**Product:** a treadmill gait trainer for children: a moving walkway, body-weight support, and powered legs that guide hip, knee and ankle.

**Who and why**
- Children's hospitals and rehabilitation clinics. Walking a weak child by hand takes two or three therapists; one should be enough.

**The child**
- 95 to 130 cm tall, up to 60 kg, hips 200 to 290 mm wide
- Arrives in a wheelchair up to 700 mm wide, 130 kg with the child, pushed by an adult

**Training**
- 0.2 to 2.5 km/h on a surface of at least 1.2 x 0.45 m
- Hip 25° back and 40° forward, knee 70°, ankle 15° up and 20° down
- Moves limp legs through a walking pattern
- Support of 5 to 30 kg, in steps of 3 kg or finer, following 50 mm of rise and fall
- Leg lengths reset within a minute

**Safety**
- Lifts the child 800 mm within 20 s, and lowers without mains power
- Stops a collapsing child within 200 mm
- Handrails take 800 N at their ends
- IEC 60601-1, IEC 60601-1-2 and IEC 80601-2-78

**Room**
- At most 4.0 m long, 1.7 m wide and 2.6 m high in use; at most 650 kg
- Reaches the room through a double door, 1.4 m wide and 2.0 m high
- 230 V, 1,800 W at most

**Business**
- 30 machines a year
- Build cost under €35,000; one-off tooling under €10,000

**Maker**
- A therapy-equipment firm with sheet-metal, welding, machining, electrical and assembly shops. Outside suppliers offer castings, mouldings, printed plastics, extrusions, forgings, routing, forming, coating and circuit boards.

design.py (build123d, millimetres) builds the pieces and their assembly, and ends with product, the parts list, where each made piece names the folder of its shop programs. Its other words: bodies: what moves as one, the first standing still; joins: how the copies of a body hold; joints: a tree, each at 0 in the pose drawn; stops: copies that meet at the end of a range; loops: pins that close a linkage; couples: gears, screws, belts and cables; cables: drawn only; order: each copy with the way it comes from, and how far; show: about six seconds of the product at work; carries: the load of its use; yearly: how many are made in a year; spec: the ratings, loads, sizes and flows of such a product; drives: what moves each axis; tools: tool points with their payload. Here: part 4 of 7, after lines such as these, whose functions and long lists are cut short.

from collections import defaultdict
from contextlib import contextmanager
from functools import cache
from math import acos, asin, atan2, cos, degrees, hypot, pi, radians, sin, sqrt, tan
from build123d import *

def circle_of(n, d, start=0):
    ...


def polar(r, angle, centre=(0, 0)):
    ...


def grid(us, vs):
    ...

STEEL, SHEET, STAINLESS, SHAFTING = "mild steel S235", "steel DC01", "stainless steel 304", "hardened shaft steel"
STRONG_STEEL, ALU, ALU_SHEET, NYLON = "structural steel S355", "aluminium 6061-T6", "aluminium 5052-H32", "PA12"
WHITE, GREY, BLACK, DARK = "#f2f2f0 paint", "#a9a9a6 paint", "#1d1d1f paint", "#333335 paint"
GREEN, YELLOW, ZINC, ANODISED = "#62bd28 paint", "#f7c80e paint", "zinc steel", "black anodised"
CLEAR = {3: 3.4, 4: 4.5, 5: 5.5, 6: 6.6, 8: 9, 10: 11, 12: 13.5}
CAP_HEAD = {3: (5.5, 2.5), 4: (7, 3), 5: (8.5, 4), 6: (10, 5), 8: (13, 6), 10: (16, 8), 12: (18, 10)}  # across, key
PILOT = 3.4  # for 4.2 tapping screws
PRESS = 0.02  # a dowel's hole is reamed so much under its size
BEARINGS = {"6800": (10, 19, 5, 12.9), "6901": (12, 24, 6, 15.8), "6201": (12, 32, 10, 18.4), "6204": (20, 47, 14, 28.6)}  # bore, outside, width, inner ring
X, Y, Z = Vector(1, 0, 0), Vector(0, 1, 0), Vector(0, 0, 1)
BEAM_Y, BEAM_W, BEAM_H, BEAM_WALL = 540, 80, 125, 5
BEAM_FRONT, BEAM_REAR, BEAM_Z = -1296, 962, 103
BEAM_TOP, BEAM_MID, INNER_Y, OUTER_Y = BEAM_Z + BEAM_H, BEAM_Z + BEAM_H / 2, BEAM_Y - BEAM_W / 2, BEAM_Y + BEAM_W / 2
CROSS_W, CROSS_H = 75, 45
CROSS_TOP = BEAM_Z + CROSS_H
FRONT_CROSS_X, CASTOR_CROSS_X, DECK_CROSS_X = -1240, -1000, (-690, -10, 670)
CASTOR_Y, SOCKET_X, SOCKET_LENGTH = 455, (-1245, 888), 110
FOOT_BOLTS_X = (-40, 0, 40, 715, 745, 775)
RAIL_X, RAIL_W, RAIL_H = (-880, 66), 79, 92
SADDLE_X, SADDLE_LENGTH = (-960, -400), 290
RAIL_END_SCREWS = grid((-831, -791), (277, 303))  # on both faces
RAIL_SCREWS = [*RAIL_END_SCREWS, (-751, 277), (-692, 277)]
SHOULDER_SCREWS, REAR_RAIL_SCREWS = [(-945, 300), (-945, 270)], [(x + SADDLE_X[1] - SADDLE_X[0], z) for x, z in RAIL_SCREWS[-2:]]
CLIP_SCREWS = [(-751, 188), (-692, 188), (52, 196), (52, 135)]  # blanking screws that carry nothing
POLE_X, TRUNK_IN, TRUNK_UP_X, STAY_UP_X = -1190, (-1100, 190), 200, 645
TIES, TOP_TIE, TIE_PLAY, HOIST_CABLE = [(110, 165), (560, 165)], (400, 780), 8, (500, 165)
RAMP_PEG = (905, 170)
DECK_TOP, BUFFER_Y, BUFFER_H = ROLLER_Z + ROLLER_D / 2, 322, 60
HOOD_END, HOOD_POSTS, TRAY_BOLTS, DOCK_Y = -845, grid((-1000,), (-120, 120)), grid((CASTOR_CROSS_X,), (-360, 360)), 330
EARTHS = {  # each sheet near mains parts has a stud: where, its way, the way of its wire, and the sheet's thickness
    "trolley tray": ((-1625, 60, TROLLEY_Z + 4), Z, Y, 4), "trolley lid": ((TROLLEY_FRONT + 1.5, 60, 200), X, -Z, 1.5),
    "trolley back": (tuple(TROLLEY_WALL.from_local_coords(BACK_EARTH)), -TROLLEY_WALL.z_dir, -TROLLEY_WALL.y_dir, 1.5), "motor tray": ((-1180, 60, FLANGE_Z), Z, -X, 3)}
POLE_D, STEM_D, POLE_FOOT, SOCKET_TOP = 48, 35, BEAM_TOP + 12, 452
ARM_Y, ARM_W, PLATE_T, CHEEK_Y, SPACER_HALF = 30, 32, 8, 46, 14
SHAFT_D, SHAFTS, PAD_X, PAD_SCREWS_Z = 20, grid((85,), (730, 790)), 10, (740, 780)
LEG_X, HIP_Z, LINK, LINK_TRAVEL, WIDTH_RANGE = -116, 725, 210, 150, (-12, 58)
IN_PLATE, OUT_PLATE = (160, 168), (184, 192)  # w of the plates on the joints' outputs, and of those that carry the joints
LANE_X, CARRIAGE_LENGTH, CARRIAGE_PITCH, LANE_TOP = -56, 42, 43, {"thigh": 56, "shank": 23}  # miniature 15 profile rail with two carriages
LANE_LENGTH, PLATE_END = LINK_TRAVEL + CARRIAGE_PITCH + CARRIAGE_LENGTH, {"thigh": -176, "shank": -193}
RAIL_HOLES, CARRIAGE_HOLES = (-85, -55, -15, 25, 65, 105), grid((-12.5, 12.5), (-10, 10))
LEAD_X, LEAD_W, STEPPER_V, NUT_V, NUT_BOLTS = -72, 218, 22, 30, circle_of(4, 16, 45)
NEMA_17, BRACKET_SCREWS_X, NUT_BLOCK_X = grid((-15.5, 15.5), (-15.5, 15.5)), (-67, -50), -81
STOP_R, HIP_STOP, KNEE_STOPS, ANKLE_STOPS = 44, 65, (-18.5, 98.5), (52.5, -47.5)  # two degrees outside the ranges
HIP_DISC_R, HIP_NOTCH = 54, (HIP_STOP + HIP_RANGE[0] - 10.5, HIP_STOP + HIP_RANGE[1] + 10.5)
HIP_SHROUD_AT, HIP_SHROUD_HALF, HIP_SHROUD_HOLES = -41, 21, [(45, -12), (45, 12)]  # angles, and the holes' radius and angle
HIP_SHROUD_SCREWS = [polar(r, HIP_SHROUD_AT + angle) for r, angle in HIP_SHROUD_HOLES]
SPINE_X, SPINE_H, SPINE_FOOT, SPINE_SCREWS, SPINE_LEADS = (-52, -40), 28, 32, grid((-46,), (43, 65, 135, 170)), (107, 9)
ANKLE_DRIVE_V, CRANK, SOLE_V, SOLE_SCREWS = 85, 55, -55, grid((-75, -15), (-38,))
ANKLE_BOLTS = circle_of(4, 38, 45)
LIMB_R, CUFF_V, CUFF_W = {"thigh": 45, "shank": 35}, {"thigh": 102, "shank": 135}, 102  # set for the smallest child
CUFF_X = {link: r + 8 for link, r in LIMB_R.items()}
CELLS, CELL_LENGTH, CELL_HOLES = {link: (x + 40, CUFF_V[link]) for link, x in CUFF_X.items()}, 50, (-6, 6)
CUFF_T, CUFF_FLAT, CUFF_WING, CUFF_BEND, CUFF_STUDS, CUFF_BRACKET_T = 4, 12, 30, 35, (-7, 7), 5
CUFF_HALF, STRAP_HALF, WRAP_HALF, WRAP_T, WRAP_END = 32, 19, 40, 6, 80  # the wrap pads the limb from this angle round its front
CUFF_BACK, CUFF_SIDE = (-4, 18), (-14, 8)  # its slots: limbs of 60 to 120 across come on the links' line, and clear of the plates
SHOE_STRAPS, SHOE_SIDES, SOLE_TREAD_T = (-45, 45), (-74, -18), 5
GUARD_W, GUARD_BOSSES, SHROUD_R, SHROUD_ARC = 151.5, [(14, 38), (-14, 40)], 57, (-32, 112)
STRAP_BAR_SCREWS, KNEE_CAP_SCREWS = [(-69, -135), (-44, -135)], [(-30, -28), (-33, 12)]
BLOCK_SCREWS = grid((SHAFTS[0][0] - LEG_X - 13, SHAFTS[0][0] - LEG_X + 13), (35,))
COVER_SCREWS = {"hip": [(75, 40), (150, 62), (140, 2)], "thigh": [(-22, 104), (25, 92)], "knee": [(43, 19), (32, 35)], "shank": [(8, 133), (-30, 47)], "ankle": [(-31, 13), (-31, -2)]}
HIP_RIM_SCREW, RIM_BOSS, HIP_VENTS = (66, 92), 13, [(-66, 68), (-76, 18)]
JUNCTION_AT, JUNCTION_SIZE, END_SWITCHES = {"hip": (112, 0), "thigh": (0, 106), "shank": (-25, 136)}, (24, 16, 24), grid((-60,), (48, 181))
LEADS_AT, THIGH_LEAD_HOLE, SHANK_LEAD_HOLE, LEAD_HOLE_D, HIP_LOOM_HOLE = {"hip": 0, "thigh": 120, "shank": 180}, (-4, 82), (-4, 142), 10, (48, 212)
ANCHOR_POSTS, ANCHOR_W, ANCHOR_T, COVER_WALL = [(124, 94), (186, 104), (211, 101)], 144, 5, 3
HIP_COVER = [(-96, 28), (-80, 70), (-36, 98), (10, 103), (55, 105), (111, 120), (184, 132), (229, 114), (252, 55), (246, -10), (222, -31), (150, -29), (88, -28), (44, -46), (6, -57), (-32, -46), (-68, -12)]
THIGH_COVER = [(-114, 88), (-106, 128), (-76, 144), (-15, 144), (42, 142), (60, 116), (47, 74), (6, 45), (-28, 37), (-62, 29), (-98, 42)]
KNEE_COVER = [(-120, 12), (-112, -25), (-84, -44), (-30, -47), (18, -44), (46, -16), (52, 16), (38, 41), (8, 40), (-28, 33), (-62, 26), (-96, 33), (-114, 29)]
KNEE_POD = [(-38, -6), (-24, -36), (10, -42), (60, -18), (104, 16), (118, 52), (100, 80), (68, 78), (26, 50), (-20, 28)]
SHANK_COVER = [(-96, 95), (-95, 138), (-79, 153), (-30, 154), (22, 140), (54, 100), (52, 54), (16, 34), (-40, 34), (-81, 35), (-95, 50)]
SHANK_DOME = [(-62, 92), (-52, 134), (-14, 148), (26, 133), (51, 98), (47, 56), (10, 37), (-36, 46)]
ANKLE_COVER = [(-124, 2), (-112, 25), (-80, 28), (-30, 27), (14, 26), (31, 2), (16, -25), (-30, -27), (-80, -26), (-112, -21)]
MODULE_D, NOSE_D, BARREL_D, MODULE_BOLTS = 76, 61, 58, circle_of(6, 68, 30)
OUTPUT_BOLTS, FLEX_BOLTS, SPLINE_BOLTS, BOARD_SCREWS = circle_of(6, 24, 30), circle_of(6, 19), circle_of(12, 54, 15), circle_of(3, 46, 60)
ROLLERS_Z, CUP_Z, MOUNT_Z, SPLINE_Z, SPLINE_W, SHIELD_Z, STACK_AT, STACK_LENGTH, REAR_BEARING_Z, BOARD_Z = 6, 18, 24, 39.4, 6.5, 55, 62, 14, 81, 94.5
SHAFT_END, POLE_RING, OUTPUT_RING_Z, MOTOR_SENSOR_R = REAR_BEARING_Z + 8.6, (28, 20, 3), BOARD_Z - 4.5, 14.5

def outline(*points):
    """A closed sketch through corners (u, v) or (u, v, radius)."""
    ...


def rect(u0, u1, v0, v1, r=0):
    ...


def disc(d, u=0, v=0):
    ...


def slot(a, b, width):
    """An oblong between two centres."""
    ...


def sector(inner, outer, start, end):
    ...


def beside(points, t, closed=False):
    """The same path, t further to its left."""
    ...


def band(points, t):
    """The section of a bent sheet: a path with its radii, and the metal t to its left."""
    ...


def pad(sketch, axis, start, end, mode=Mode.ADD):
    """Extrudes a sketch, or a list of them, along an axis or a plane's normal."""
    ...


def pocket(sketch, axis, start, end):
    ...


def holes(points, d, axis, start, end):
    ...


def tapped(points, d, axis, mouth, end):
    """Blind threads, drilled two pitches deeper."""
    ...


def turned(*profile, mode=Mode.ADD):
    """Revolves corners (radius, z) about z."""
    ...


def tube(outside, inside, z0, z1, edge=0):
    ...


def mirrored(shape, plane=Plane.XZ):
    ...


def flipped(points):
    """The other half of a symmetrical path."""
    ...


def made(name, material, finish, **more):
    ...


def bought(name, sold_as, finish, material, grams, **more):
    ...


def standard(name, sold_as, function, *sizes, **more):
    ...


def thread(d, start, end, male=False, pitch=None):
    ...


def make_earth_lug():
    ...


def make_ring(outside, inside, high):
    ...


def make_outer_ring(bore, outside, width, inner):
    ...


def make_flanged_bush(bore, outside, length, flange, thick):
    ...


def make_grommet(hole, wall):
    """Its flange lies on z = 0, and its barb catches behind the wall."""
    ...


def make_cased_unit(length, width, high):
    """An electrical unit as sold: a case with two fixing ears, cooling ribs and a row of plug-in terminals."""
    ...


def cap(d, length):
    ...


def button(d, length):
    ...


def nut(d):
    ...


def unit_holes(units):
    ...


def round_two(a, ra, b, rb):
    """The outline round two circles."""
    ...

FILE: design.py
@bought("Motor encoder ring", "encoder ring magnet 28 x 20 x 3, 14 poles on its face", "nickel", "neodymium", 7)
def make_motor_encoder_ring():
    """One pair of poles for each of the motor's, so it gives the electrical angle: 100 mT at its sensor, and none on the axis."""
    return make_ring(*POLE_RING)


@bought("Output encoder ring", "encoder ring magnet 6 x 2 x 2.5, diametral", "nickel", "neodymium", 0.5)
def make_output_encoder_ring():
    """67 mT at its sensor on the axis, and under 4 mT at the motor's."""
    return make_ring(6, 2.04, 2.5)


# ======== Links
HALF_PLATE = (IN_PLATE[1] - IN_PLATE[0]) / 2
THROUGH = ("z", -HALF_PLATE, HALF_PLATE)
NUT_BLOCK_V = NUT_V + 3.5
LONG_STOP_V = NUT_BLOCK_V + 12 + LINK_TRAVEL + 1.5


def lane_holes(link):
    top = LANE_TOP[link]
    middles = [top - CARRIAGE_LENGTH / 2 - k * CARRIAGE_PITCH for k in range(2)]
    return {"rail": [(LANE_X, top - LANE_LENGTH / 2 + v) for v in RAIL_HOLES], "stop": (LANE_X, top + 2), "middles": middles,
            "carriage": [(LANE_X + u, LINK + middle + v) for middle in middles for u, v in CARRIAGE_HOLES]}


def output_seat():
    holes([(0, 0)], 12, *THROUGH)
    holes(OUTPUT_BOLTS, CLEAR[4], *THROUGH)


def module_seat(v=0):
    holes([(0, v)], NOSE_D, *THROUGH)
    holes([(x, y + v) for x, y in MODULE_BOLTS], 4, *THROUGH)


def upper_plate(link, *head):
    """The upper half of a link: it sits on a joint's output, and carries the rail and the nut. Its head meets the joint's stops."""
    top, bottom, spots = LANE_TOP[link] + 7, PLATE_END[link], lane_holes(link)
    with BuildPart() as part:
        pad(outline((-74, top, 6), (-74, -145, 8), (-88, -155, 5), (-88, bottom, 5), (-39, bottom, 5), *head, (-44, top, 6)), *THROUGH)
        output_seat()
        holes(spots["rail"], CLEAR[3], *THROUGH)
        holes([spots["stop"]], 4 - PRESS, *THROUGH)
        if link == "shank":
            holes(STRAP_BAR_SCREWS + KNEE_CAP_SCREWS, 4, *THROUGH)
        holes([(NUT_BLOCK_X, NUT_BLOCK_V + 6 - LINK)], CLEAR[5], *THROUGH)
    return part.part


def lower_plate(link, *corners):
    """The lower half of a link: it rides on the carriages, and carries the stepper, the cuff and the next joint."""
    x, v = CELLS[link]
    top = LINK + LANE_TOP[link] - 6
    with BuildPart() as part:
        pad(outline((LANE_X + 16, top, 5), (LANE_X - 17, top, 5), (LANE_X - 17, STEPPER_V + 3), *corners), *THROUGH)
        holes(lane_holes(link)["carriage"], CLEAR[3], *THROUGH)
        holes([(x, v + k) for k in CELL_HOLES], CLEAR[5], *THROUGH)
        holes([JUNCTION_AT[link]], CLEAR[4], *THROUGH)
        holes(END_SWITCHES, 3, *THROUGH)
        holes([(LONG_STOP_V, 0)], 3 - PRESS, "x", LANE_X - 17, LANE_X - 7)
        tapped(grid(BRACKET_SCREWS_X, (0,)), 4, "y", STEPPER_V + 3, STEPPER_V + 13)
    return part.part


def ear(link):
    """The corners of a lower plate round its force cell."""
    x, v = CELLS[link]
    return [(x + 10, v - 13, 8), (x + 10, v + 13, 8)]


@made("Upper thigh plate", ALU, ANODISED)
def make_upper_thigh_plate():
    """Its head is a disc, which keeps the same gap to the shroud at every angle; the stop runs in a notch at its top, deep inside the covers."""
    r, (first, last) = HIP_DISC_R, HIP_NOTCH
    rim = [(*polar(r / cos(radians(35)), angle), r) for angle in (-85, -15)]
    neck = (-39, (39 * cos(radians(60)) - r) / sin(radians(60)), 6)
    notch = [(*polar(r / cos(radians(first - 20)), first), 3), (*polar(28, first), 4), (*polar(34, (first + last) / 2), 20), (*polar(28, last), 4)]
    return upper_plate("thigh", neck, *rim, *notch)


@made("Upper shank plate", ALU, ANODISED)
def make_upper_shank_plate():
    return upper_plate("shank", (-39, -46, 15), (14, -26, 14), (26, -6, 5), (51, -6, 5), (51, 6, 5), (26, 6, 5), (18, 24, 14), (-24, 24, 10))

@made("Lower thigh plate", ALU, ANODISED)
def make_lower_thigh_plate():
    with BuildPart() as part:
        add(lower_plate("thigh", (-39, STEPPER_V + 3, 4), (-39, -39, 39), (26, -39, 30), (52, -18, 10), (52, 30, 20), (42, 62, 15), (54, 85, 12), *ear("thigh"), (-40, 124, 15)))
        module_seat()
        holes([polar(STOP_R, a) for a in KNEE_STOPS], 8, *THROUGH)
        holes(COVER_SCREWS["thigh"] + COVER_SCREWS["knee"], 4.5, *THROUGH)
        holes(SPINE_SCREWS, CLEAR[4], *THROUGH)
        holes([THIGH_LEAD_HOLE], LEAD_HOLE_D, *THROUGH)
    return part.part


def under_spine(points):
    return [p for p in points if p[0] > SPINE_X[0]]


@made("Thigh spine", ALU, ANODISED)
def make_thigh_spine():
    """Stands on edge on the lower thigh plate, from the carriages to the knee, and takes the leg's sideways moment."""
    top = LINK + LANE_TOP["thigh"] - 6
    with BuildPart() as part:
        pad(rect(SPINE_FOOT, top, -SPINE_H / 2, SPINE_H / 2), "x", *SPINE_X)
        holes(under_spine(lane_holes("thigh")["carriage"]), CLEAR[3], "z", -SPINE_H, SPINE_H)
        for s in (-1, 1):
            tapped(SPINE_SCREWS, 4, "z", s * SPINE_H / 2, s * (SPINE_H / 2 - 10))
        holes([(SPINE_LEADS[0], 0)], SPINE_LEADS[1], "x", *SPINE_X)
    return part.part


@made("Lower shank plate", ALU, ANODISED)
def make_lower_shank_plate():
    with BuildPart() as part:
        add(lower_plate("shank", (-39, STEPPER_V + 3, 4), (-39, -24, 20), (24, -24, 23), (24, 22, 20), (42, 52, 20), (42, 112, 10), *ear("shank"), (-40, 150, 12)))
        module_seat(ANKLE_DRIVE_V)
        holes([(0, 0)], 30, *THROUGH)
        holes(ANKLE_BOLTS + GUARD_BOSSES, 4, *THROUGH)
        holes([polar(STOP_R, a, (0, ANKLE_DRIVE_V)) for a in ANKLE_STOPS], 8, *THROUGH)
        holes([SHANK_LEAD_HOLE], LEAD_HOLE_D, *THROUGH)
        holes(COVER_SCREWS["shank"] + COVER_SCREWS["ankle"], 4.5, *THROUGH)
    return part.part


@made("Hip arm", ALU, ANODISED)
def make_hip_arm():
    with BuildPart() as part:
        pad(outline((-39, 39, 39), (-39, -39, 39), (6, -39, 10), (30, -47, 10), (56, -17, 20), (226, -17, 12), (226, 112, 20), (180, 116, 40), (114, 104, 15), (76, 76, 30), (11, 55, 10), (2, 39, 6)), *THROUGH)
        module_seat()
        holes([polar(STOP_R, HIP_STOP)], 8, *THROUGH)
        holes(ANCHOR_POSTS, CLEAR[6], *THROUGH)
        holes([(x - LEG_X, z - HIP_Z) for x, z in SHAFTS], SHAFT_D + 2, *THROUGH)
        holes(BLOCK_SCREWS, CLEAR[8], *THROUGH)
        holes([*COVER_SCREWS["hip"], *HIP_SHROUD_SCREWS, JUNCTION_AT["hip"]], 4.5, *THROUGH)
    return part.part


STOP_SLEEVE = 17


@made("Stop sleeve", "steel C45", "blackened steel")
def make_stop_sleeve():
    """Stands under the head of the screw that ends a joint's swing."""
    with BuildPart() as part:
        tube(CAP_HEAD[8][0], 8.2, 0, STOP_SLEEVE, 0.3)
    return part.part


WIDTH_BLOCK_W = CHEEK_Y + PLATE_T / 2 + WIDTH_RANGE[1]


@made("Width block", ALU, ANODISED)
def make_width_block():
    """Slides on the two shafts. Its origin lies midway between them."""
    half, pitch = (OUT_PLATE[0] - WIDTH_BLOCK_W) / 2, (SHAFTS[1][1] - SHAFTS[0][1]) / 2
    with BuildPart() as part:
        pad(rect(-23, 23, -pitch - 22, pitch + 22, 8), "z", -half, half)
        holes(grid((0,), (-pitch, pitch)), SHAFT_D + 3, "z", -half, half)
        for s in (-1, 1):
            tapped(grid((-13, 13), (0,)), 8, "z", s * half, s * (half - 16))
        holes([(0, 0)], 8, "y", -pitch - 22, -pitch)
    return part.part


@bought("Width bush", "wrapped plain bush 20 x 23 x 25, PTFE-lined", "bronze", "phosphor bronze", 18)
def make_width_bush():
    return make_ring(SHAFT_D + 3, SHAFT_D + 0.05, 25)


@bought("Width knob", "star knob 32, M8 x 16, brass tip", "black plastic", "PA6", 22, threads=[thread(8, (0, 0, 0), (0, 0, 16), male=True)])
def make_width_knob():
    with BuildPart() as part:
        turned((0, 0), (4, 0, -0.5), (4, 16), (7, 16), (7, 26), (16, 30), (16, 38, 2), (0, 38))
        holes(circle_of(6, 38), 11, "z", 26, 38)
    return part.part


LINK_RAIL = "profile rail with two carriages, miniature 15, 235 long, tapped from below, 4.61 kN each"


@bought("Link rail", LINK_RAIL, "ground steel", "bearing steel", 248, threads=[thread(3, (0, v, 0), (0, v, 6)) for v in RAIL_HOLES])
def make_link_rail():
    half = [(7.5, 0), (7.5, 5.5), (6.3, 6.5), (6.3, 7.5), (7.5, 8.5), (7.5, 10)]
    with BuildPart() as part:
        pad(outline(*half, *flipped(half)), "y", -LANE_LENGTH / 2, LANE_LENGTH / 2)
        holes(grid((0,), RAIL_HOLES), 3, "z", 0, 6)
    return part.part


@bought("Link carriage", LINK_RAIL, "ground steel", "bearing steel", 59, threads=[thread(3, (u, v, 16), (u, v, 11.5)) for u, v in CARRIAGE_HOLES])
def make_link_carriage():
    half = [(7.55, 4), (7.55, 5.5), (6.35, 6.55), (6.35, 7.45), (7.55, 8.5), (7.55, 10.05)]
    with BuildPart() as part:
        pad(outline((16, 4), (16, 16), (-16, 16), (-16, 4), *flipped(half)[::-1], *half[::-1]), "y", -CARRIAGE_LENGTH / 2, CARRIAGE_LENGTH / 2)
        holes(CARRIAGE_HOLES, 3, "z", 11.5, 16)
    return part.part


@bought("End switch", "inductive proximity switch 8 x 16 x 12, 2 mm range on all metals, 24 V", "#e07a1c plastic", "PBT-GF30", 3)
def make_end_switch():
    """The nut block's head passes 1 above its face."""
    with BuildPart() as part:
        pad(rect(-4, 4, -8, 8, 1), "z", 0, 12)
        holes([(0, 0)], 3.2, "z", 0, 3.5)
        holes([(0, 0)], 6, "z", 3.5, 12)
    return part.part


@bought("Junction", "splitter moulded over the leg's loom: its strain relief, from which the leads run to their plugs, 48 V 20 A", "black plastic", "PA6", 12, threads=[thread(4, (0, 0, 0), (0, 0, 9))])
def make_junction():
    long, wide, high = JUNCTION_SIZE
    with BuildPart() as part:
        pad(rect(-long / 2, long / 2, -wide / 2, wide / 2, 2), "z", 0, high)
        holes([(0, 0)], 4, "z", 0, 9)
    return part.part


STEPPER = "lead screw stepper motor 17 x 34, Tr8 x 2, 173 long, 24 V, with encoder and nut"


@bought("Stepper", STEPPER, BLACK, "laminated steel", 230, threads=[thread(3, (u, v, 0), (u, v, -4.5)) for u, v in NEMA_17])
def make_stepper():
    with BuildPart() as part:
        pad(rect(-21, 21, -21, 21, -3), "z", -34, 0)
        pad(disc(22), "z", 0, 2)
        holes([(0, 0)], 8.05, "z", -28, 2)
        holes(NEMA_17, 3, "z", -4.5, 0)
    return part.part


@bought("Lead screw", STEPPER, "rolled steel", STAINLESS, 62)
def make_lead_screw():
    with BuildPart() as part:
        turned((0, -28), (4, -28), (4, 173, -0.8), (0, 173))
    return part.part


@bought("Lead nut", STEPPER, "brass", "brass", 14, threads=[thread(3, (u, v, NUT_V - STEPPER_V), (u, v, NUT_BLOCK_V - STEPPER_V)) for u, v in NUT_BOLTS])
def make_lead_nut():
    z = NUT_V - STEPPER_V
    with BuildPart() as part:
        turned((4.03, z), (11, z), (11, z + 3.5), (5.1, z + 3.5), (5.1, z + 15), (4.03, z + 15))
        holes(NUT_BOLTS, 3, "z", z, z + 3.5)
    return part.part


@made("Stepper bracket", "alloy steel 42CrMo4", "blackened steel")
def make_stepper_bracket():
    """Its origin is the lead screw, and its y runs outward."""
    inner = OUT_PLATE[0] - LEAD_W
    with BuildPart() as part:
        pad(outline((-1, inner, 2), (28, inner, 2), (28, -24, 2), (21, -21, 2), (21, 21, 3), (-21, 21, 3), (-21, -21, 3), (-1, -23, 2)), "z", -1.5, 1.5)
        pocket(slot((0, 0), (0, 30), 22.2), "z", -1.5, 1.5)
        holes(NEMA_17, CLEAR[3], "z", -1.5, 1.5)
        holes([(x - LEAD_X, inner + HALF_PLATE) for x in BRACKET_SCREWS_X], CLEAR[4], "z", -1.5, 1.5)
    return part.part


@made("Nut block", ALU, ANODISED)
def make_nut_block():
    x, inner = NUT_BLOCK_X - LEAD_X, IN_PLATE[1] - LEAD_W
    with BuildPart() as part:
        pad(outline((x - 6, inner), (x + 6, inner), (x + 6, -13, 4), (17, -13, 1), (17, 13, 4), (x - 6, 13, 4)), "z", -6, 6)
        holes([(0, 0)], 10.4, "z", -6, 6)
        holes(NUT_BOLTS, CLEAR[3], "z", -6, 6)
        tapped([(x, 0)], 5, "y", inner, inner + 14)
    return part.part


@made("Ankle boss", ALU, ANODISED)
def make_ankle_boss():
    """From the foot plate's face outward."""
    seat = (BEARINGS["6901"][1] - 0.01) / 2
    with BuildPart() as part:
        turned((seat, 1, -0.3), (14.99, 1, -0.5), (14.99, MOUNT_Z), (23, MOUNT_Z), (23, 30, -0.5), (seat, 30, -0.3), (seat, 24), (10.7, 24), (10.7, 7), (seat, 7))
        holes(ANKLE_BOLTS, CLEAR[4], "z", MOUNT_Z, 30)
    return part.part


@made("Ankle spacer", ALU, "aluminium")
def make_ankle_spacer():
    with BuildPart() as part:
        tube(15.5, 12.2, 0, 17, 0.2)
    return part.part


@made("Ankle crank", ALU, ANODISED)
def make_ankle_crank():
    with BuildPart() as part:
        pad(round_two((0, 0), 20, (CRANK, 0), 9), *THROUGH)
        output_seat()
        holes([(CRANK, 0)], 6, *THROUGH)
    return part.part


@made("Ankle link", ALU, ANODISED)
def make_ankle_link():
    with BuildPart() as part:
        pad(slot((0, 0), (0, ANKLE_DRIVE_V), 18), *THROUGH)
        holes(grid((0,), (0, ANKLE_DRIVE_V)), 10, *THROUGH)
    return part.part


@made("Foot plate", ALU, ANODISED)
def make_foot_plate():
    with BuildPart() as part:
        pad(outline((-86, -47, 6), (8, -47, 8), (26, -16, 10), (CRANK + 10, -10, 9), (CRANK + 10, 10, 9), (-14, 18, 13), (-22, -24, 10), (-86, -29, 8)), "z", -5, 5)
        holes([(0, 0)], 10, "z", -5, 5)
        holes([(CRANK, 0)], 6, "z", -5, 5)
        holes(SOLE_SCREWS, 5, "z", -5, 5)
    return part.part


@made("Sole", ALU_SHEET, DARK)
def make_sole():
    """Its origin lies under the middle of its flange's outer face; the foot stands toward -y."""
    with BuildPart() as part:
        pad(band([(-40, 0), (0, 0, 6), (0, 52)], 3), "x", -65, 65)
        pad(rect(-95, 95, -82, -9, 28), "z", 0, 3)
        pad(rect(-65, 65, -40, -6), "z", 0, 3)
        holes([(x + 45, v - SOLE_V) for x, v in SOLE_SCREWS], CLEAR[5], "y", -3, 0)
        pocket([slot((x - 11, y), (x + 11, y), 4) for x, y in grid(SHOE_STRAPS, SHOE_SIDES)], "z", 0, 3)
    return part.part


@made("Sole tread", "rubber", "black rubber")
def make_sole_tread():
    """Stands out past the plate's edges; the shoe straps lie in its windows, 3.5 clear of the belt."""
    left, right = SHOE_SIDES
    with BuildPart() as part:
        pad(rect(-99, 99, -86, -6, 30), "z", -SOLE_TREAD_T, 0)
        pocket([rect(x - 12, x + 12, left - 3, right + 3, 3) for x in SHOE_STRAPS], "z", -SOLE_TREAD_T, 0)
    return part.part


@bought("Sole sensor", "insole pressure sensor, heel and toe, 170 x 44 x 2, self-adhesive", "#202022 rubber", "rubber", 18)
def make_sole_sensor():
    with BuildPart() as part:
        pad(rect(-85, 85, -68, -24, 20), "z", 3, 5)
    return part.part


@bought("Shoe strap", "hook-and-loop strap 20 x 300 with a turn-back eye", "#2b2b2d plastic", "fabric", 6)
def make_shoe_strap():
    left, right = SHOE_SIDES
    loop = [(left - 0.75, -1.5, 2.5), (right + 0.75, -1.5, 2.5), (right + 0.75, 48, 24), (left - 0.75, 48, 24)]
    with BuildPart() as part:
        pad(outline(*loop), "x", -10, 10)
        pocket(outline(*beside(loop, 1.5, closed=True)), "x", -10, 10)
    return part.part


@made("Strap bar", ALU_SHEET, DARK)
def make_strap_bar():
    (_, v), (x, _) = STRAP_BAR_SCREWS
    with BuildPart() as part:
        pad(rect(-138, x + 7, v - 10, v + 10, 6), "z", -2, 2)
        holes(STRAP_BAR_SCREWS, CLEAR[4], "z", -2, 2)
        pocket(slot((-126, v), (-100, v), 6), "z", -2, 2)
    return part.part


CELL_W = OUT_PLATE[0] - CELL_LENGTH


@bought("Force cell", "bending beam force cell 50 kg, 16 x 24 x 50, M5 at both ends", "aluminium", "aluminium", 42,
        threads=[thread(5, (0, v, z), (0, v, z + 10 * way)) for v in CELL_HOLES for z, way in ((0, 1), (CELL_LENGTH, -1))])
def make_force_cell():
    with BuildPart() as part:
        pad(rect(-8, 8, -12, 12), "z", 0, CELL_LENGTH)
        pocket(slot((0, 19), (0, 31), 10), "y", -12, 12)
        for z in (0, CELL_LENGTH - 10):
            holes(grid((0,), CELL_HOLES), 5, "z", z, z + 10)
    return part.part


def on_wing(along, behind=0, side=1):
    """A point (x, z) of the cuff's section, measured from the root of a wing's inner face."""
    x, z = polar(behind, CUFF_BEND, polar(along, 90 + CUFF_BEND, (0, CUFF_FLAT)))
    return x, side * z


def wing_boxes(start, end, front, back, x=0):
    corners = ((start, front), (end, front), (end, back), (start, back))
    return [Pos(x, 0) * outline(*[on_wing(*p, side) for p in corners[::side]]) for side in (-1, 1)]


def saddle(wing, r):
    return [on_wing(wing), (0, CUFF_FLAT, r), (0, -CUFF_FLAT, r), on_wing(wing, side=-1)]


@made("Cuff", ALU_SHEET, DARK)
def make_cuff():
    """A saddle behind the child's limb, whose axis is y; the V seats any girth."""
    with BuildPart() as part:
        pad(band(saddle(CUFF_WING, 6), CUFF_T), "y", -CUFF_HALF, CUFF_HALF)
        holes(grid(CUFF_STUDS, (0,)), 5, "x", 0, CUFF_T)
        pocket(wing_boxes(CUFF_WING - 9, CUFF_WING - 5, -1, CUFF_T + 1), "y", -STRAP_HALF - 1, STRAP_HALF + 1)  # for the strap
    return part.part


@made("Cuff bracket", STEEL, DARK)
def make_cuff_bracket():
    """From the cuff's back to the force cell's end; it shares the cuff's origin."""
    cell, face = CELLS["thigh"][0] - CUFF_X["thigh"], CELL_W - CUFF_W
    with BuildPart() as part:
        pad(band([(cell + 10, face), (CUFF_T, face, 2 * CUFF_BRACKET_T), (CUFF_T, CUFF_SIDE[0] - 8)], CUFF_BRACKET_T), "y", -16, 16)
        pocket([slot(*[(cell - x, v) for x in CUFF_BACK], CLEAR[5]) for v in CELL_HOLES], "z", face - CUFF_BRACKET_T, face)
        pocket([slot(*[(v, z) for z in CUFF_SIDE], CLEAR[5]) for v in CUFF_STUDS], "x", CUFF_T, CUFF_T + CUFF_BRACKET_T)
    return part.part


@bought("Cuff pad", "cuff pad, closed-cell foam 5 mm, self-adhesive", "#55565a rubber", "foam", 3)
def make_cuff_pad():
    with BuildPart() as part:
        pad(band(saddle(CUFF_WING - 10, 6), -5), "y", -CUFF_HALF, CUFF_HALF)
    return part.part


def limb_strap(link):
    """A broad foam wrap round the front and sides of the limb, on whose axis its origin lies; its strap goes round the bar at the tip of each wing and turns back on itself."""
    x, tip, outside = CUFF_X[link], CUFF_WING, LIMB_R[link] + WRAP_T
    wide = ("y", -STRAP_HALF, STRAP_HALF)

    def sling(r, along):
        u, z = on_wing(along, -1)
        ends, arc = [(x + u, z), (x + u, -z)], [polar(r, a) for a in (WRAP_END, 180, -WRAP_END)]
        return Face(Wire([Edge.make_line(ends[0], arc[0]), Edge.make_three_point_arc(*arc), Edge.make_line(arc[2], ends[1]), Edge.make_line(*ends)]))

    with BuildPart() as part:
        pad(sling(outside + 1, tip + 1), *wide)
        pocket(sling(outside - 0.5, tip - 0.6), *wide)
        pad(sector(LIMB_R[link], outside, WRAP_END + 2, 358 - WRAP_END), "y", -WRAP_HALF, WRAP_HALF)
        pad(wing_boxes(tip - 6.5, tip + 1.5, -1.5, CUFF_T + 1.5, x), *wide)
        pocket(wing_boxes(tip - 5, tip, 0, CUFF_T, x), *wide)
    return part.part


@bought("Thigh strap", "padded limb wrap 80 wide, 6 mm foam with a stiff back, on a hook-and-loop strap 38 x 500, 900 N", "#2b2b2d plastic", "fabric", 36)
def make_thigh_strap():
    return limb_strap("thigh")


@bought("Shank strap", "padded limb wrap 80 wide, 6 mm foam with a stiff back, on a hook-and-loop strap 38 x 400, 900 N", "#2b2b2d plastic", "fabric", 30)
def make_shank_strap():
    return limb_strap("shank")


@made("Belt anchor", STEEL, DARK)
def make_belt_anchor():
    """The pelvic belt of the child's harness, 25 webbing, goes down one slot and up the other; 4 stay free behind the bar."""
    with BuildPart() as part:
        pad(outline((113, 76, 4), (172, 76, 3), (172, 91, 3), (222, 91, 3), (222, 112, 5), (170, 120, 20), (140, 119, 20), (113, 108, 4)), "z", -ANCHOR_T / 2, ANCHOR_T / 2)
        holes(ANCHOR_POSTS, CLEAR[6], "z", -ANCHOR_T, ANCHOR_T)
        pocket([slot((x, 86), (x, 108), 6) for x in (147, 161)], "z", -ANCHOR_T, ANCHOR_T)
    return part.part


@made("Anchor post", STEEL, ZINC)
def make_anchor_post():  # ties the belt anchor to the hip arm, through the inner cover
    length = OUT_PLATE[0] - ANCHOR_W
    with BuildPart() as part:
        pad(disc(14), "z", 0, length)
        tapped([(0, 0)], 6, "z", 0, 13)
        tapped([(0, 0)], 6, "z", length, length - 13)
    return part.part


# ======== Leg covers, drawn for the left leg: z is w


def inset(points, t):
    """A smooth outline, t further in."""
    spots = [Vector(p) for p in points]
    turn = 1 if sum(a.cross(b).Z for a, b in zip(spots, spots[1:] + spots[:1])) > 0 else -1
    normals = [Z.cross((spots[(k + 1) % len(spots)] - p).normalized() + (p - spots[k - 1]).normalized()).normalized() for k, p in enumerate(spots)]
    return [p + n * t * turn for p, n in zip(spots, normals)]


def smooth(points, t=0, w=0, shrink=0):
    """The closed curve through an outline at the level w, drawn in by t and shrunk about its middle."""
    spots = inset(points, t)
    low, high = (Vector(f(p[0] for p in points), f(p[1] for p in points)) for f in (min, max))
    mid, half = (low + high) / 2, (high - low) / 2
    steps = [0]
    for a, b in zip(points, points[1:] + points[:1]):
        steps.append(steps[-1] + hypot(b[0] - a[0], b[1] - a[1]))
    spots = [Vector(mid.X + (p.X - mid.X) * (1 - shrink / half.X), mid.Y + (p.Y - mid.Y) * (1 - shrink / half.Y), w) for p in spots]
    n = len(spots)
    rates = [(spots[(k + 1) % n] - p) / (steps[k + 1] - steps[k]) for k, p in enumerate(spots)]
    slopes = [(rates[k % n] + rates[k - 1]) * 0.54 for k in range(n + 1)]
    parts = [range(n * k // 3, n * (k + 1) // 3 + 1) for k in range(3)]
    return Wire([Edge.make_spline([spots[k % n] for k in part], [slopes[part[0]], slopes[part[-1]]], parameters=[steps[k] for k in part], scale=False) for part in parts])


@cache
def pod(name, wall=0):
    """A crowned body on an outline, from its rim to its crown; with a wall, the room in it."""
    points, rim, shoulder_w, crown, fall = PODS[name]
    way = 1 if crown > rim else -1
    top = crown - wall * way
    rise, start = abs(top - shoulder_w), rim - way * bool(wall)
    profile = [Vector(0, start), *(Vector(fall * (1 - cos(radians(a))), shoulder_w + way * rise * sin(radians(a)) / sin(radians(80))) for a in range(0, 81, 4))]
    path = Wire.make_polygon(profile, close=False)
    count = min(max(round(2.5 * path.length / min(rise, fall)), 10), 22)
    return Solid.make_loft([smooth(points, wall, p.Y, p.X) for p in (path @ (k / count) for k in range(count + 1))])


PODS = {  # outline, w of the rim, of the shoulder and of the crown, and how far the crown falls in
    "hip": (HIP_COVER, 184.5, 240, 300, 42), "hip inner": (HIP_COVER, 184, 162, 148, 11), "thigh": (THIGH_COVER, 166, 240, 282, 34), "knee": (KNEE_COVER, 166, 240, 262, 14),
    "knee pod": (KNEE_POD, 279, 286, 305, 20), "shank": (SHANK_COVER, 166, 238, 252, 10), "shank dome": (SHANK_DOME, 242, 260, 276, 13), "ankle": (ANKLE_COVER, 172, 238, 252, 11)}
BEHIND = rect(-91, 140, -70, 170)  # all but the front wall
STOP_TIPS = [disc(11, *polar(STOP_R, angle)) for angle in KNEE_STOPS]
KNEE_NOSE = Plane((-118.5, -7, 226), x_dir=(-0.2, 1, 0), z_dir=(-1, -0.2, 0))  # the oval boss on the knee cover's front
KNEE_LEADS = slot(polar(26, LEADS_AT["thigh"]), polar(56, LEADS_AT["thigh"]), 7)


def hollow(name, *more):
    """Cuts the room out of a cover, and leaves the bosses for its screws standing."""
    with BuildPart(mode=Mode.PRIVATE) as room:
        for body in (name, *more):
            add(pod(body, COVER_WALL))
        holes(COVER_SCREWS[name], 10, "z", OUT_PLATE[1], 310)
    add(room.part, mode=Mode.SUBTRACT)
    holes(COVER_SCREWS[name], PILOT, "z", OUT_PLATE[1], OUT_PLATE[1] + 16)


def rim_boss(name, w0, w1):
    """Where the hip's two covers are screwed to each other; the boss runs out into the wall."""
    with BuildPart(mode=Mode.PRIVATE) as boss:
        pad(slot(HIP_RIM_SCREW, Vector(HIP_RIM_SCREW) + Y * 20, RIM_BOSS), "z", w0, w1)
        add(pod(name, 1), mode=Mode.INTERSECT)
    return boss.part


def hip_opening():
    """Where the thigh swings through the hip's covers."""
    return outline((-120, 48), (-60, 10), (42, -30), (42, -70), (-120, -70))


@made("Left hip cover", NYLON, WHITE)
def make_left_hip_cover():
    with BuildPart() as part:
        add(pod("hip"))
        hollow("hip")
        add(rim_boss("hip", PODS["hip"][1], 210))
        holes([HIP_RIM_SCREW], PILOT, "z", OUT_PLATE[0], 204)
        pocket(hip_opening(), "z", 180, 226)
        holes([HIP_LOOM_HOLE], 16, "x", 235, 260)
        pocket(rect(84, 126, -45, -15), "z", 180, 216)  # the leg's loom
    return part.part


@made("Left hip inner cover", NYLON, WHITE)
def make_left_hip_inner_cover():
    x, v = SHAFTS[0][0] - LEG_X, (SHAFTS[0][1] + SHAFTS[1][1]) / 2 - HIP_Z
    with BuildPart() as part:
        add(pod("hip inner"))
        add(pod("hip inner", COVER_WALL), mode=Mode.SUBTRACT)
        pocket(hip_opening(), "z", 154, 190)
        pad([disc(15, *p) for p in COVER_SCREWS["hip"]], "z", 149, OUT_PLATE[0])
        holes(COVER_SCREWS["hip"], 10, "z", 140, OUT_PLATE[0] - 4)
        holes(COVER_SCREWS["hip"], 4.5, "z", 140, OUT_PLATE[0])
        add(rim_boss("hip inner", 140, OUT_PLATE[0]))
        holes([HIP_RIM_SCREW], 9, "z", 140, OUT_PLATE[0] - 4)
        holes([HIP_RIM_SCREW], 4.5, "z", 140, OUT_PLATE[0])
        holes(HIP_VENTS, 5, "z", 140, 158)
        holes(ANCHOR_POSTS, 15, "z", 140, OUT_PLATE[0])
        pad(sector(20, HIP_DISC_R - 4, -36, -30), "z", 149.5, IN_PLATE[0] - 2)  # closes the way between the cover and the thigh's disc
        pocket(rect(x - 24, x + 24, v - 80, v + 53, 8), "z", 140, 190)
    return part.part


@made("Left thigh cover", NYLON, WHITE)
def make_left_thigh_cover():
    with BuildPart() as part:
        add(pod("thigh"))
        hollow("thigh")
        pocket(BEHIND, "z", 160, OUT_PLATE[1])
        pocket([rect(-91, -36, 120, 170), rect(-96, -38, 10, 52)], "z", 160, 240)
        holes([(0, 0)], MODULE_D + 3, "z", 160, 236)
        pocket(STOP_TIPS, "z", 190, 194)
        pocket([rect(30, 70, 114, 150), rect(18, 60, 58, 80)], "z", 190, 218)  # the leg's loom
        pocket(KNEE_LEADS, "z", 241, 271)
    return part.part


@made("Left knee cover", NYLON, GREY)
def make_left_knee_cover():
    with BuildPart() as part:
        add(pod("knee"))
        add(pod("knee pod"))
        pad(disc(68), "z", 250, 284)
        pad(slot((-10, 0), (10, 0), 22), KNEE_NOSE, -8, 2.5)
        holes([(0, -8)], 32, "z", PODS["knee pod"][3] - 0.8, 310)
        hollow("knee")
        with BuildPart(mode=Mode.SUBTRACT):
            add(pod("knee pod", COVER_WALL))
            split(bisect_by=Plane.XY.offset(282), keep=Keep.TOP)
        holes([(0, 0)], 62, "z", 240, 288)
        pocket(KNEE_LEADS, "z", 241, 271)
        pocket(BEHIND, "z", 160, OUT_PLATE[1])
        pocket(outline((-91, -10), (30, -10), (30, -60), (-91, -60)), "z", 160, 226)
        pocket(rect(-96, -38, 10, 52), "z", 160, 241)
        holes([(0, 0)], MODULE_D + 3, "z", 160, 236)
        pocket(rect(-28, 20, 24, 50), "z", 160, 236)
        pocket(STOP_TIPS, "z", 190, 194)
    return part.part


@made("Left knee cap", NYLON, GREY)
def make_left_knee_cap():
    shape = [(-112, 26, 8), (-108, -48, 22), (SHROUD_R, -62, 54), (SHROUD_R, SHROUD_R, 54), (-28, SHROUD_R, 30), (-60, 20, 30)]
    with BuildPart() as part:
        pad(outline(*shape), "z", 149, 158.5)
        fillet(part.faces().sort_by(Axis.Z)[0].edges(), 5)
        pocket(outline(*beside(shape, 3, closed=True)), "z", 152, 160)
        pad([disc(9, *p) for p in KNEE_CAP_SCREWS], "z", 151, IN_PLATE[0])
        holes(KNEE_CAP_SCREWS, CLEAR[4], "z", 149, IN_PLATE[0])
    return part.part


@made("Hip shroud", NYLON, DARK)
def make_hip_shroud():
    """Closes the covers' opening behind the thigh's disc, so that no finger finds the way up to the stop. It lies evenly about x, and fits both legs."""
    half, face = HIP_SHROUD_HALF, OUT_PLATE[0]
    with BuildPart() as part:
        pad(sector(37, HIP_DISC_R + 3, -half, half), "z", IN_PLATE[1] + 2, face)
        pad(sector(HIP_DISC_R + 2, HIP_DISC_R + 4.5, -half, half), "z", IN_PLATE[0] - 0.5, face)
        holes([polar(*hole) for hole in HIP_SHROUD_HOLES], PILOT, "z", IN_PLATE[1] + 2, face)
    return part.part


@made("Left knee shroud", NYLON, GREY)
def make_left_knee_shroud():
    """With the knee cap it shuts in the finger and its stops."""
    with BuildPart() as part:
        pad(sector(SHROUD_R - 3, SHROUD_R, *SHROUD_ARC), "z", IN_PLATE[0] - 0.5, OUT_PLATE[0])
        pad(sector(41, SHROUD_R - 1, 10, 62), "z", OUT_PLATE[0] - 4, OUT_PLATE[0])
        holes(COVER_SCREWS["knee"], 4.5, "z", OUT_PLATE[0] - 4, OUT_PLATE[0])
    return part.part


@made("Left ankle guard", NYLON, DARK)
def make_left_ankle_guard():
    """Between the child's calf and the ankle's crank, link and stops."""
    shape = [(-26, -16, 8), (CRANK + 16, -16, 8), (CRANK + 16, 131, 20), (-26, 131, 8)]
    with BuildPart() as part:
        pad(outline(*shape), "z", GUARD_W, OUT_PLATE[0] - 4.5)
        pocket([outline(*beside(shape, 3, closed=True)), rect(-30, CRANK + 13, -20, 20), rect(-30, -10, 0, 112)], "z", GUARD_W + 3, OUT_PLATE[0])
        pad([disc(12, *p) for p in GUARD_BOSSES], "z", GUARD_W, OUT_PLATE[0])
        holes(GUARD_BOSSES, 8, "z", GUARD_W, OUT_PLATE[0] - 4)
        holes(GUARD_BOSSES, CLEAR[4], "z", GUARD_W, OUT_PLATE[0])
    return part.part


@made("Left shank cover", NYLON, WHITE)
def make_left_shank_cover():
    with BuildPart() as part:
        add(pod("shank"))
        add(pod("shank dome"))
        hollow("shank", "shank dome")
        pocket(rect(-88, 140, -70, 170), "z", 160, OUT_PLATE[1])
        pocket([rect(-88, -36, 130, 170), rect(-96, -38, 10, 50)], "z", 160, 238)
        pocket(rect(-14, 40, 139, 160), "z", 190, 216)  # the leg's loom
    return part.part


@made("Left ankle cover", NYLON, GREY)
def make_left_ankle_cover():
    with BuildPart() as part:
        add(pod("ankle"))
        hollow("ankle")
        pocket(rect(-96, 140, -70, 170), "z", 160, OUT_PLATE[1])
        pocket(rect(-96, -38, 10, 52), "z", 160, 241)
    return part.part


@made("Right hip cover", NYLON, WHITE)
def make_right_hip_cover():
    return mirrored(make_left_hip_cover())


@made("Right hip inner cover", NYLON, WHITE)
def make_right_hip_inner_cover():
    return mirrored(make_left_hip_inner_cover())


@made("Right thigh cover", NYLON, WHITE)
def make_right_thigh_cover():
    return mirrored(make_left_thigh_cover())


@made("Right knee cover", NYLON, GREY)
def make_right_knee_cover():
    return mirrored(make_left_knee_cover())


@made("Right knee cap", NYLON, GREY)
def make_right_knee_cap():
    return mirrored(make_left_knee_cap())


@made("Right knee shroud", NYLON, GREY)
def make_right_knee_shroud():
    return mirrored(make_left_knee_shroud())


@made("Right ankle guard", NYLON, DARK)
def make_right_ankle_guard():
    return mirrored(make_left_ankle_guard())


@made("Right shank cover", NYLON, WHITE)
def make_right_shank_cover():
    return mirrored(make_left_shank_cover())


@made("Right ankle cover", NYLON, GREY)
def make_right_ankle_cover():
    return mirrored(make_left_ankle_cover())


# ======== Placing: every copy with its body, its joins and its step in the order of assembly
PLACES, BODIES, JOINS, STEPS = defaultdict(list), defaultdict(list, frame=[]), [], [[]]
JOINTS, STOPS, LOOPS, COUPLES, DRIVES, CABLES = [], [], [], [], [], []


def facing(point, way, x_dir=None):
    """A place whose z points the given way."""
    return Location(Plane(Vector(point), x_dir=x_dir, z_dir=way))


def copy_of(name, at, body):
    PLACES[name].append(at)
    BODIES[body].append(f"{name}-{len(PLACES[name])}")
    return BODIES[body][-1]


def step(copies, way, travel, **how):
    move = {} if how.get("path") or how.get("in_place") or not STEPS[-1] else {"from": [round(v, 5) for v in Vector(way).normalized()], "travel": travel}
    STEPS[-1].append({"put": copies, **move, **how})


def put(name, at=Location(), body="frame", way=Z, travel=150, join=(), **how):
    """One copy; join is (kind, other copy, ...)."""
    copy = copy_of(name, at, body)
    step([copy], way, travel, **how)
    JOINS.extend([copy, other, join[0]] for other in join[1:])
    return copy


def put_unit(parts, at, way=Z, travel=150):
    """The parts (name, body) of one bought unit, in one step."""
    copies = [copy_of(name, at, body) for name, body in parts]
    step(copies, way, travel)
    return copies


def fasten(name, points, way, body="frame", travel=0):
    """Screws with their heads toward way. Those in the legs, the hoist and the treadmill get medium thread locker."""
    copies = [copy_of(name, facing(p, way), body) for p in points]
    step(copies, way, travel or float(name.rpartition("x")[2]) + (12 if "Shoulder" in name else 2))
    return copies


def put_bearing(number, at, outer_body, inner_body, way, seat):
    bore, _, width, inner = BEARINGS[number]
    rings = [(standard(f"Bearing {number} outer ring", f"BEARING {number}", make_outer_ring, *BEARINGS[number]), outer_body),
             (standard(f"Bearing {number} inner ring", f"BEARING {number}", make_ring, inner, bore, width), inner_body)]
    outer, inner = put_unit(rings, at, way, 50)
    JOINS.append([outer, seat, "press"])
    return inner


def put_grommet(hole, wall, point, way, seat, body="frame"):
    name = standard(f"Grommet {hole}x{wall}", f"snap-in cable grommet for a {hole} mm hole in {wall} mm", make_grommet, hole, wall, material="PA6", finish="black plastic", grams=2)
    put(name, facing(point, way), body, way, wall + 8, ("snap", seat))


def weld_bushes(d, points, way, wall, body="frame"):
    bushes = [copy_of(f"Thread bush M{d}", facing(p, way), body) for p in points]
    step(bushes, way, 2 * d)
    JOINS.extend([bush, wall, "weld"] for bush in bushes)


def fasten_plastic(length, points, way, wall):
    """M6 screws that tighten on steel sleeves, not on the cover."""
    name = standard(f"Screw sleeve {wall}", f"flanged steel sleeve 6.4 x 8 for a {wall} mm wall", make_flanged_bush, 6.4, 8, wall + 1, 14, 1, material="steel", finish=ZINC, grams=1.4)
    step([copy_of(name, facing(p, way), "frame") for p in points], way, 6)
    fasten(button(6, length), [Vector(p) + way for p in points], way)


def put_earth(name, wall):
    """A pressed-in stud on a bare spot of its own, with the earth wire's lug under a nut."""
    point, way, along, thick = EARTHS[name]
    at = facing(point, way, along)
    put(standard("Earth stud", "STUD M4x10", make_ring, 4, 0, 10), at * Pos(0, 0, -thick), way=-way, travel=12, join=("press", wall))
    put(standard("Earth lug", "crimped ring terminal M4 with locking teeth", make_earth_lug, material="brass", finish="tin", grams=1), at, way=way, travel=12)
    put(nut(4), at * Pos(0, 0, 1.2), way=way, travel=12)


def put_units(units, plane, body):
    for name, (sold_as, size, grams, spots) in units.items():
        standard(name, sold_as, make_cased_unit, *size, material="aluminium", finish="aluminium", grams=grams)
        for u, v in spots:
            put(name, plane.location * Pos(u, v), body, plane.z_dir, 120)
    fasten(cap(4, 6), [plane.from_local_coords((u, v, 2)) for u, v in unit_holes(units)], plane.z_dir, body)


@contextmanager
def group(name, way=Z, travel=150, **how):
    """What is built aside and then put on as one."""
    STEPS.append([])
    yield
    steps = STEPS.pop()
    STEPS[-1].append({"group": name, "steps": steps})
    move = {} if how or all("group" in s for s in STEPS[-1]) else {"from": [round(v, 5) for v in Vector(way).normalized()], "travel": travel}
    STEPS[-1].append({"put": ["@" + name], **move, **how})


def joint(name, kind, on, moves, at, axis, span=None, **more):
    JOINTS.append({"name": name, "type": kind, "on": on, "moves": moves, "at": list(at), "axis": list(axis), **({"range": list(span)} if span else {}), **more})


def through(d, points, finish="black rubber"):
    CABLES.append({"d": d, "finish": finish, "through": [[body, [round(v, 1) for v in spot], [round(v, 3) for v in way]] for body, spot, way in points]})

def cable(d, *corners, bends={}, finish="black rubber"):
    """A cable along corners (body, x, y, z), each rounded to 3.5 diameters, or to its radius under bends."""
    spots = [Vector(c[1:]) for c in corners]
    legs = [b - a for a, b in zip(spots, spots[1:])]
    backs = [0, *(bends.get(k + 1, 3.5 * d) * tan(radians(a.get_angle(b)) / 2) for k, (a, b) in enumerate(zip(legs, legs[1:]))), 0]
    share = [min(1, 0.98 * leg.length / (backs[k] + backs[k + 1] + 1e-6)) for k, leg in enumerate(legs)]
    points = [(corners[0][0], spots[0], legs[0].normalized())]
    for k in range(1, len(legs)):
        back = backs[k] * min(share[k - 1], share[k])
        for way, sign in ((legs[k - 1].normalized(), -1), (legs[k].normalized(), 1)):
            if (spots[k] + way * sign * back - points[-1][1]).length > 2.5:
                points.append((corners[k][0], spots[k] + way * sign * back, way))
    if (spots[-1] - points[-1][1]).length < 2.5:
        points.pop()
    through(d, [*points, (corners[-1][0], spots[-1], legs[-1].normalized())], finish)


SIDES = (("Left", -1), ("Right", 1))


def place_base():
    beams = {-1: put("Left beam", Pos(0, -BEAM_Y, BEAM_MID))}
    members = [("Front cross member", FRONT_CROSS_X), ("Castor cross member", CASTOR_CROSS_X), *zip(("Deck cross member", "Deck cross member", "Rear cross member"), DECK_CROSS_X)]
    members = [put(name, Pos(x, 0, BEAM_Z + CROSS_H / 2), join=("weld", beams[-1])) for name, x in members]
    beams[1] = put("Right beam", Pos(0, BEAM_Y, BEAM_MID), way=Y, join=("weld", *members))
    for s in (-1, 1):
        for x in SOCKET_X:
            put("Lift socket", Pos(x, s * (INNER_Y + 10 + SOCKET_LENGTH / 2), BEAM_Z - CROSS_H / 2), way=s * Y, join=("weld", beams[s]))
        front, rear = (put("Rail saddle", Pos(x, s * BEAM_Y, BEAM_TOP + RAIL_H / 2 - 1), join=("weld", beams[s])) for x in SADDLE_X)
        for points, t, saddle in ((RAIL_SCREWS, s, front), (SHOULDER_SCREWS + RAIL_END_SCREWS, -s, front), (REAR_RAIL_SCREWS, -s, rear)):
            weld_bushes(6, [(x, s * BEAM_Y + t * (RAIL_W / 2 - 2), z) for x, z in points], t * Y, saddle)
        weld_bushes(12, [(x, s * BEAM_Y, BEAM_TOP) for x in FOOT_BOLTS_X], Z, beams[s])
        weld_bushes(10, [(RAMP_PEG[0], s * INNER_Y, RAMP_PEG[1])], -s * Y, beams[s])
    weld_bushes(10, [(x, -OUTER_Y, z) for x, z in TIES], -Y, beams[-1])
    for member, spots in zip(members[1:], (TRAY_BOLTS, *(grid((x,), (-BUFFER_Y, BUFFER_Y)) for x in DECK_CROSS_X))):
        weld_bushes(8, [(x, y, CROSS_TOP) for x, y in spots], Z, member)
    for member, x in ((members[1], CASTOR_CROSS_X), (members[-1], DECK_CROSS_X[-1])):
        weld_bushes(12, [(x, y, BEAM_Z) for y in (-CASTOR_Y, CASTOR_Y)], -Z, member)
    base = put("Pole base", Pos(POLE_X, -BEAM_Y, BEAM_TOP), join=("weld", beams[-1]))
    put("Pole socket", Pos(POLE_X, -BEAM_Y, POLE_FOOT), join=("weld", base))
    for s in (-1, 1):
        for x, turn, way in ((BEAM_FRONT, 180, -X), (BEAM_REAR, 0, X)):
            put("Beam cap", Pos(x, s * BEAM_Y, BEAM_MID) * Rot(0, 0, turn), way=way, travel=40, join=("glue", beams[s]))
        for x, turn in ((CASTOR_CROSS_X, 0), (DECK_CROSS_X[-1], 180)):
            put_unit([("Base castor fork", "frame"), ("Base castor wheel", "frame")], Pos(x, s * CASTOR_Y, BEAM_Z) * Rot(0, 0, turn), -Z, 30)
        fasten(button(6, 10), [(x, s * OUTER_Y, z) for x, z in CLIP_SCREWS], s * Y)
        put_grommet(25, BEAM_WALL, (TRUNK_IN[0], s * INNER_Y, TRUNK_IN[1]), -s * Y, beams[s])
        fasten(cap(10, 12), [(RAMP_PEG[0], s * INNER_Y, RAMP_PEG[1])], -s * Y)
    for x, s in ((POLE_X, -1), (STAY_UP_X, -1), (TRUNK_UP_X, -1), (TRUNK_UP_X, 1)):
        put_grommet(25, BEAM_WALL, (x, s * BEAM_Y, BEAM_TOP), Z, beams[s])
    put_grommet(25, BEAM_WALL, (HOIST_CABLE[0], -OUTER_Y, HOIST_CABLE[1]), -Y, beams[-1])
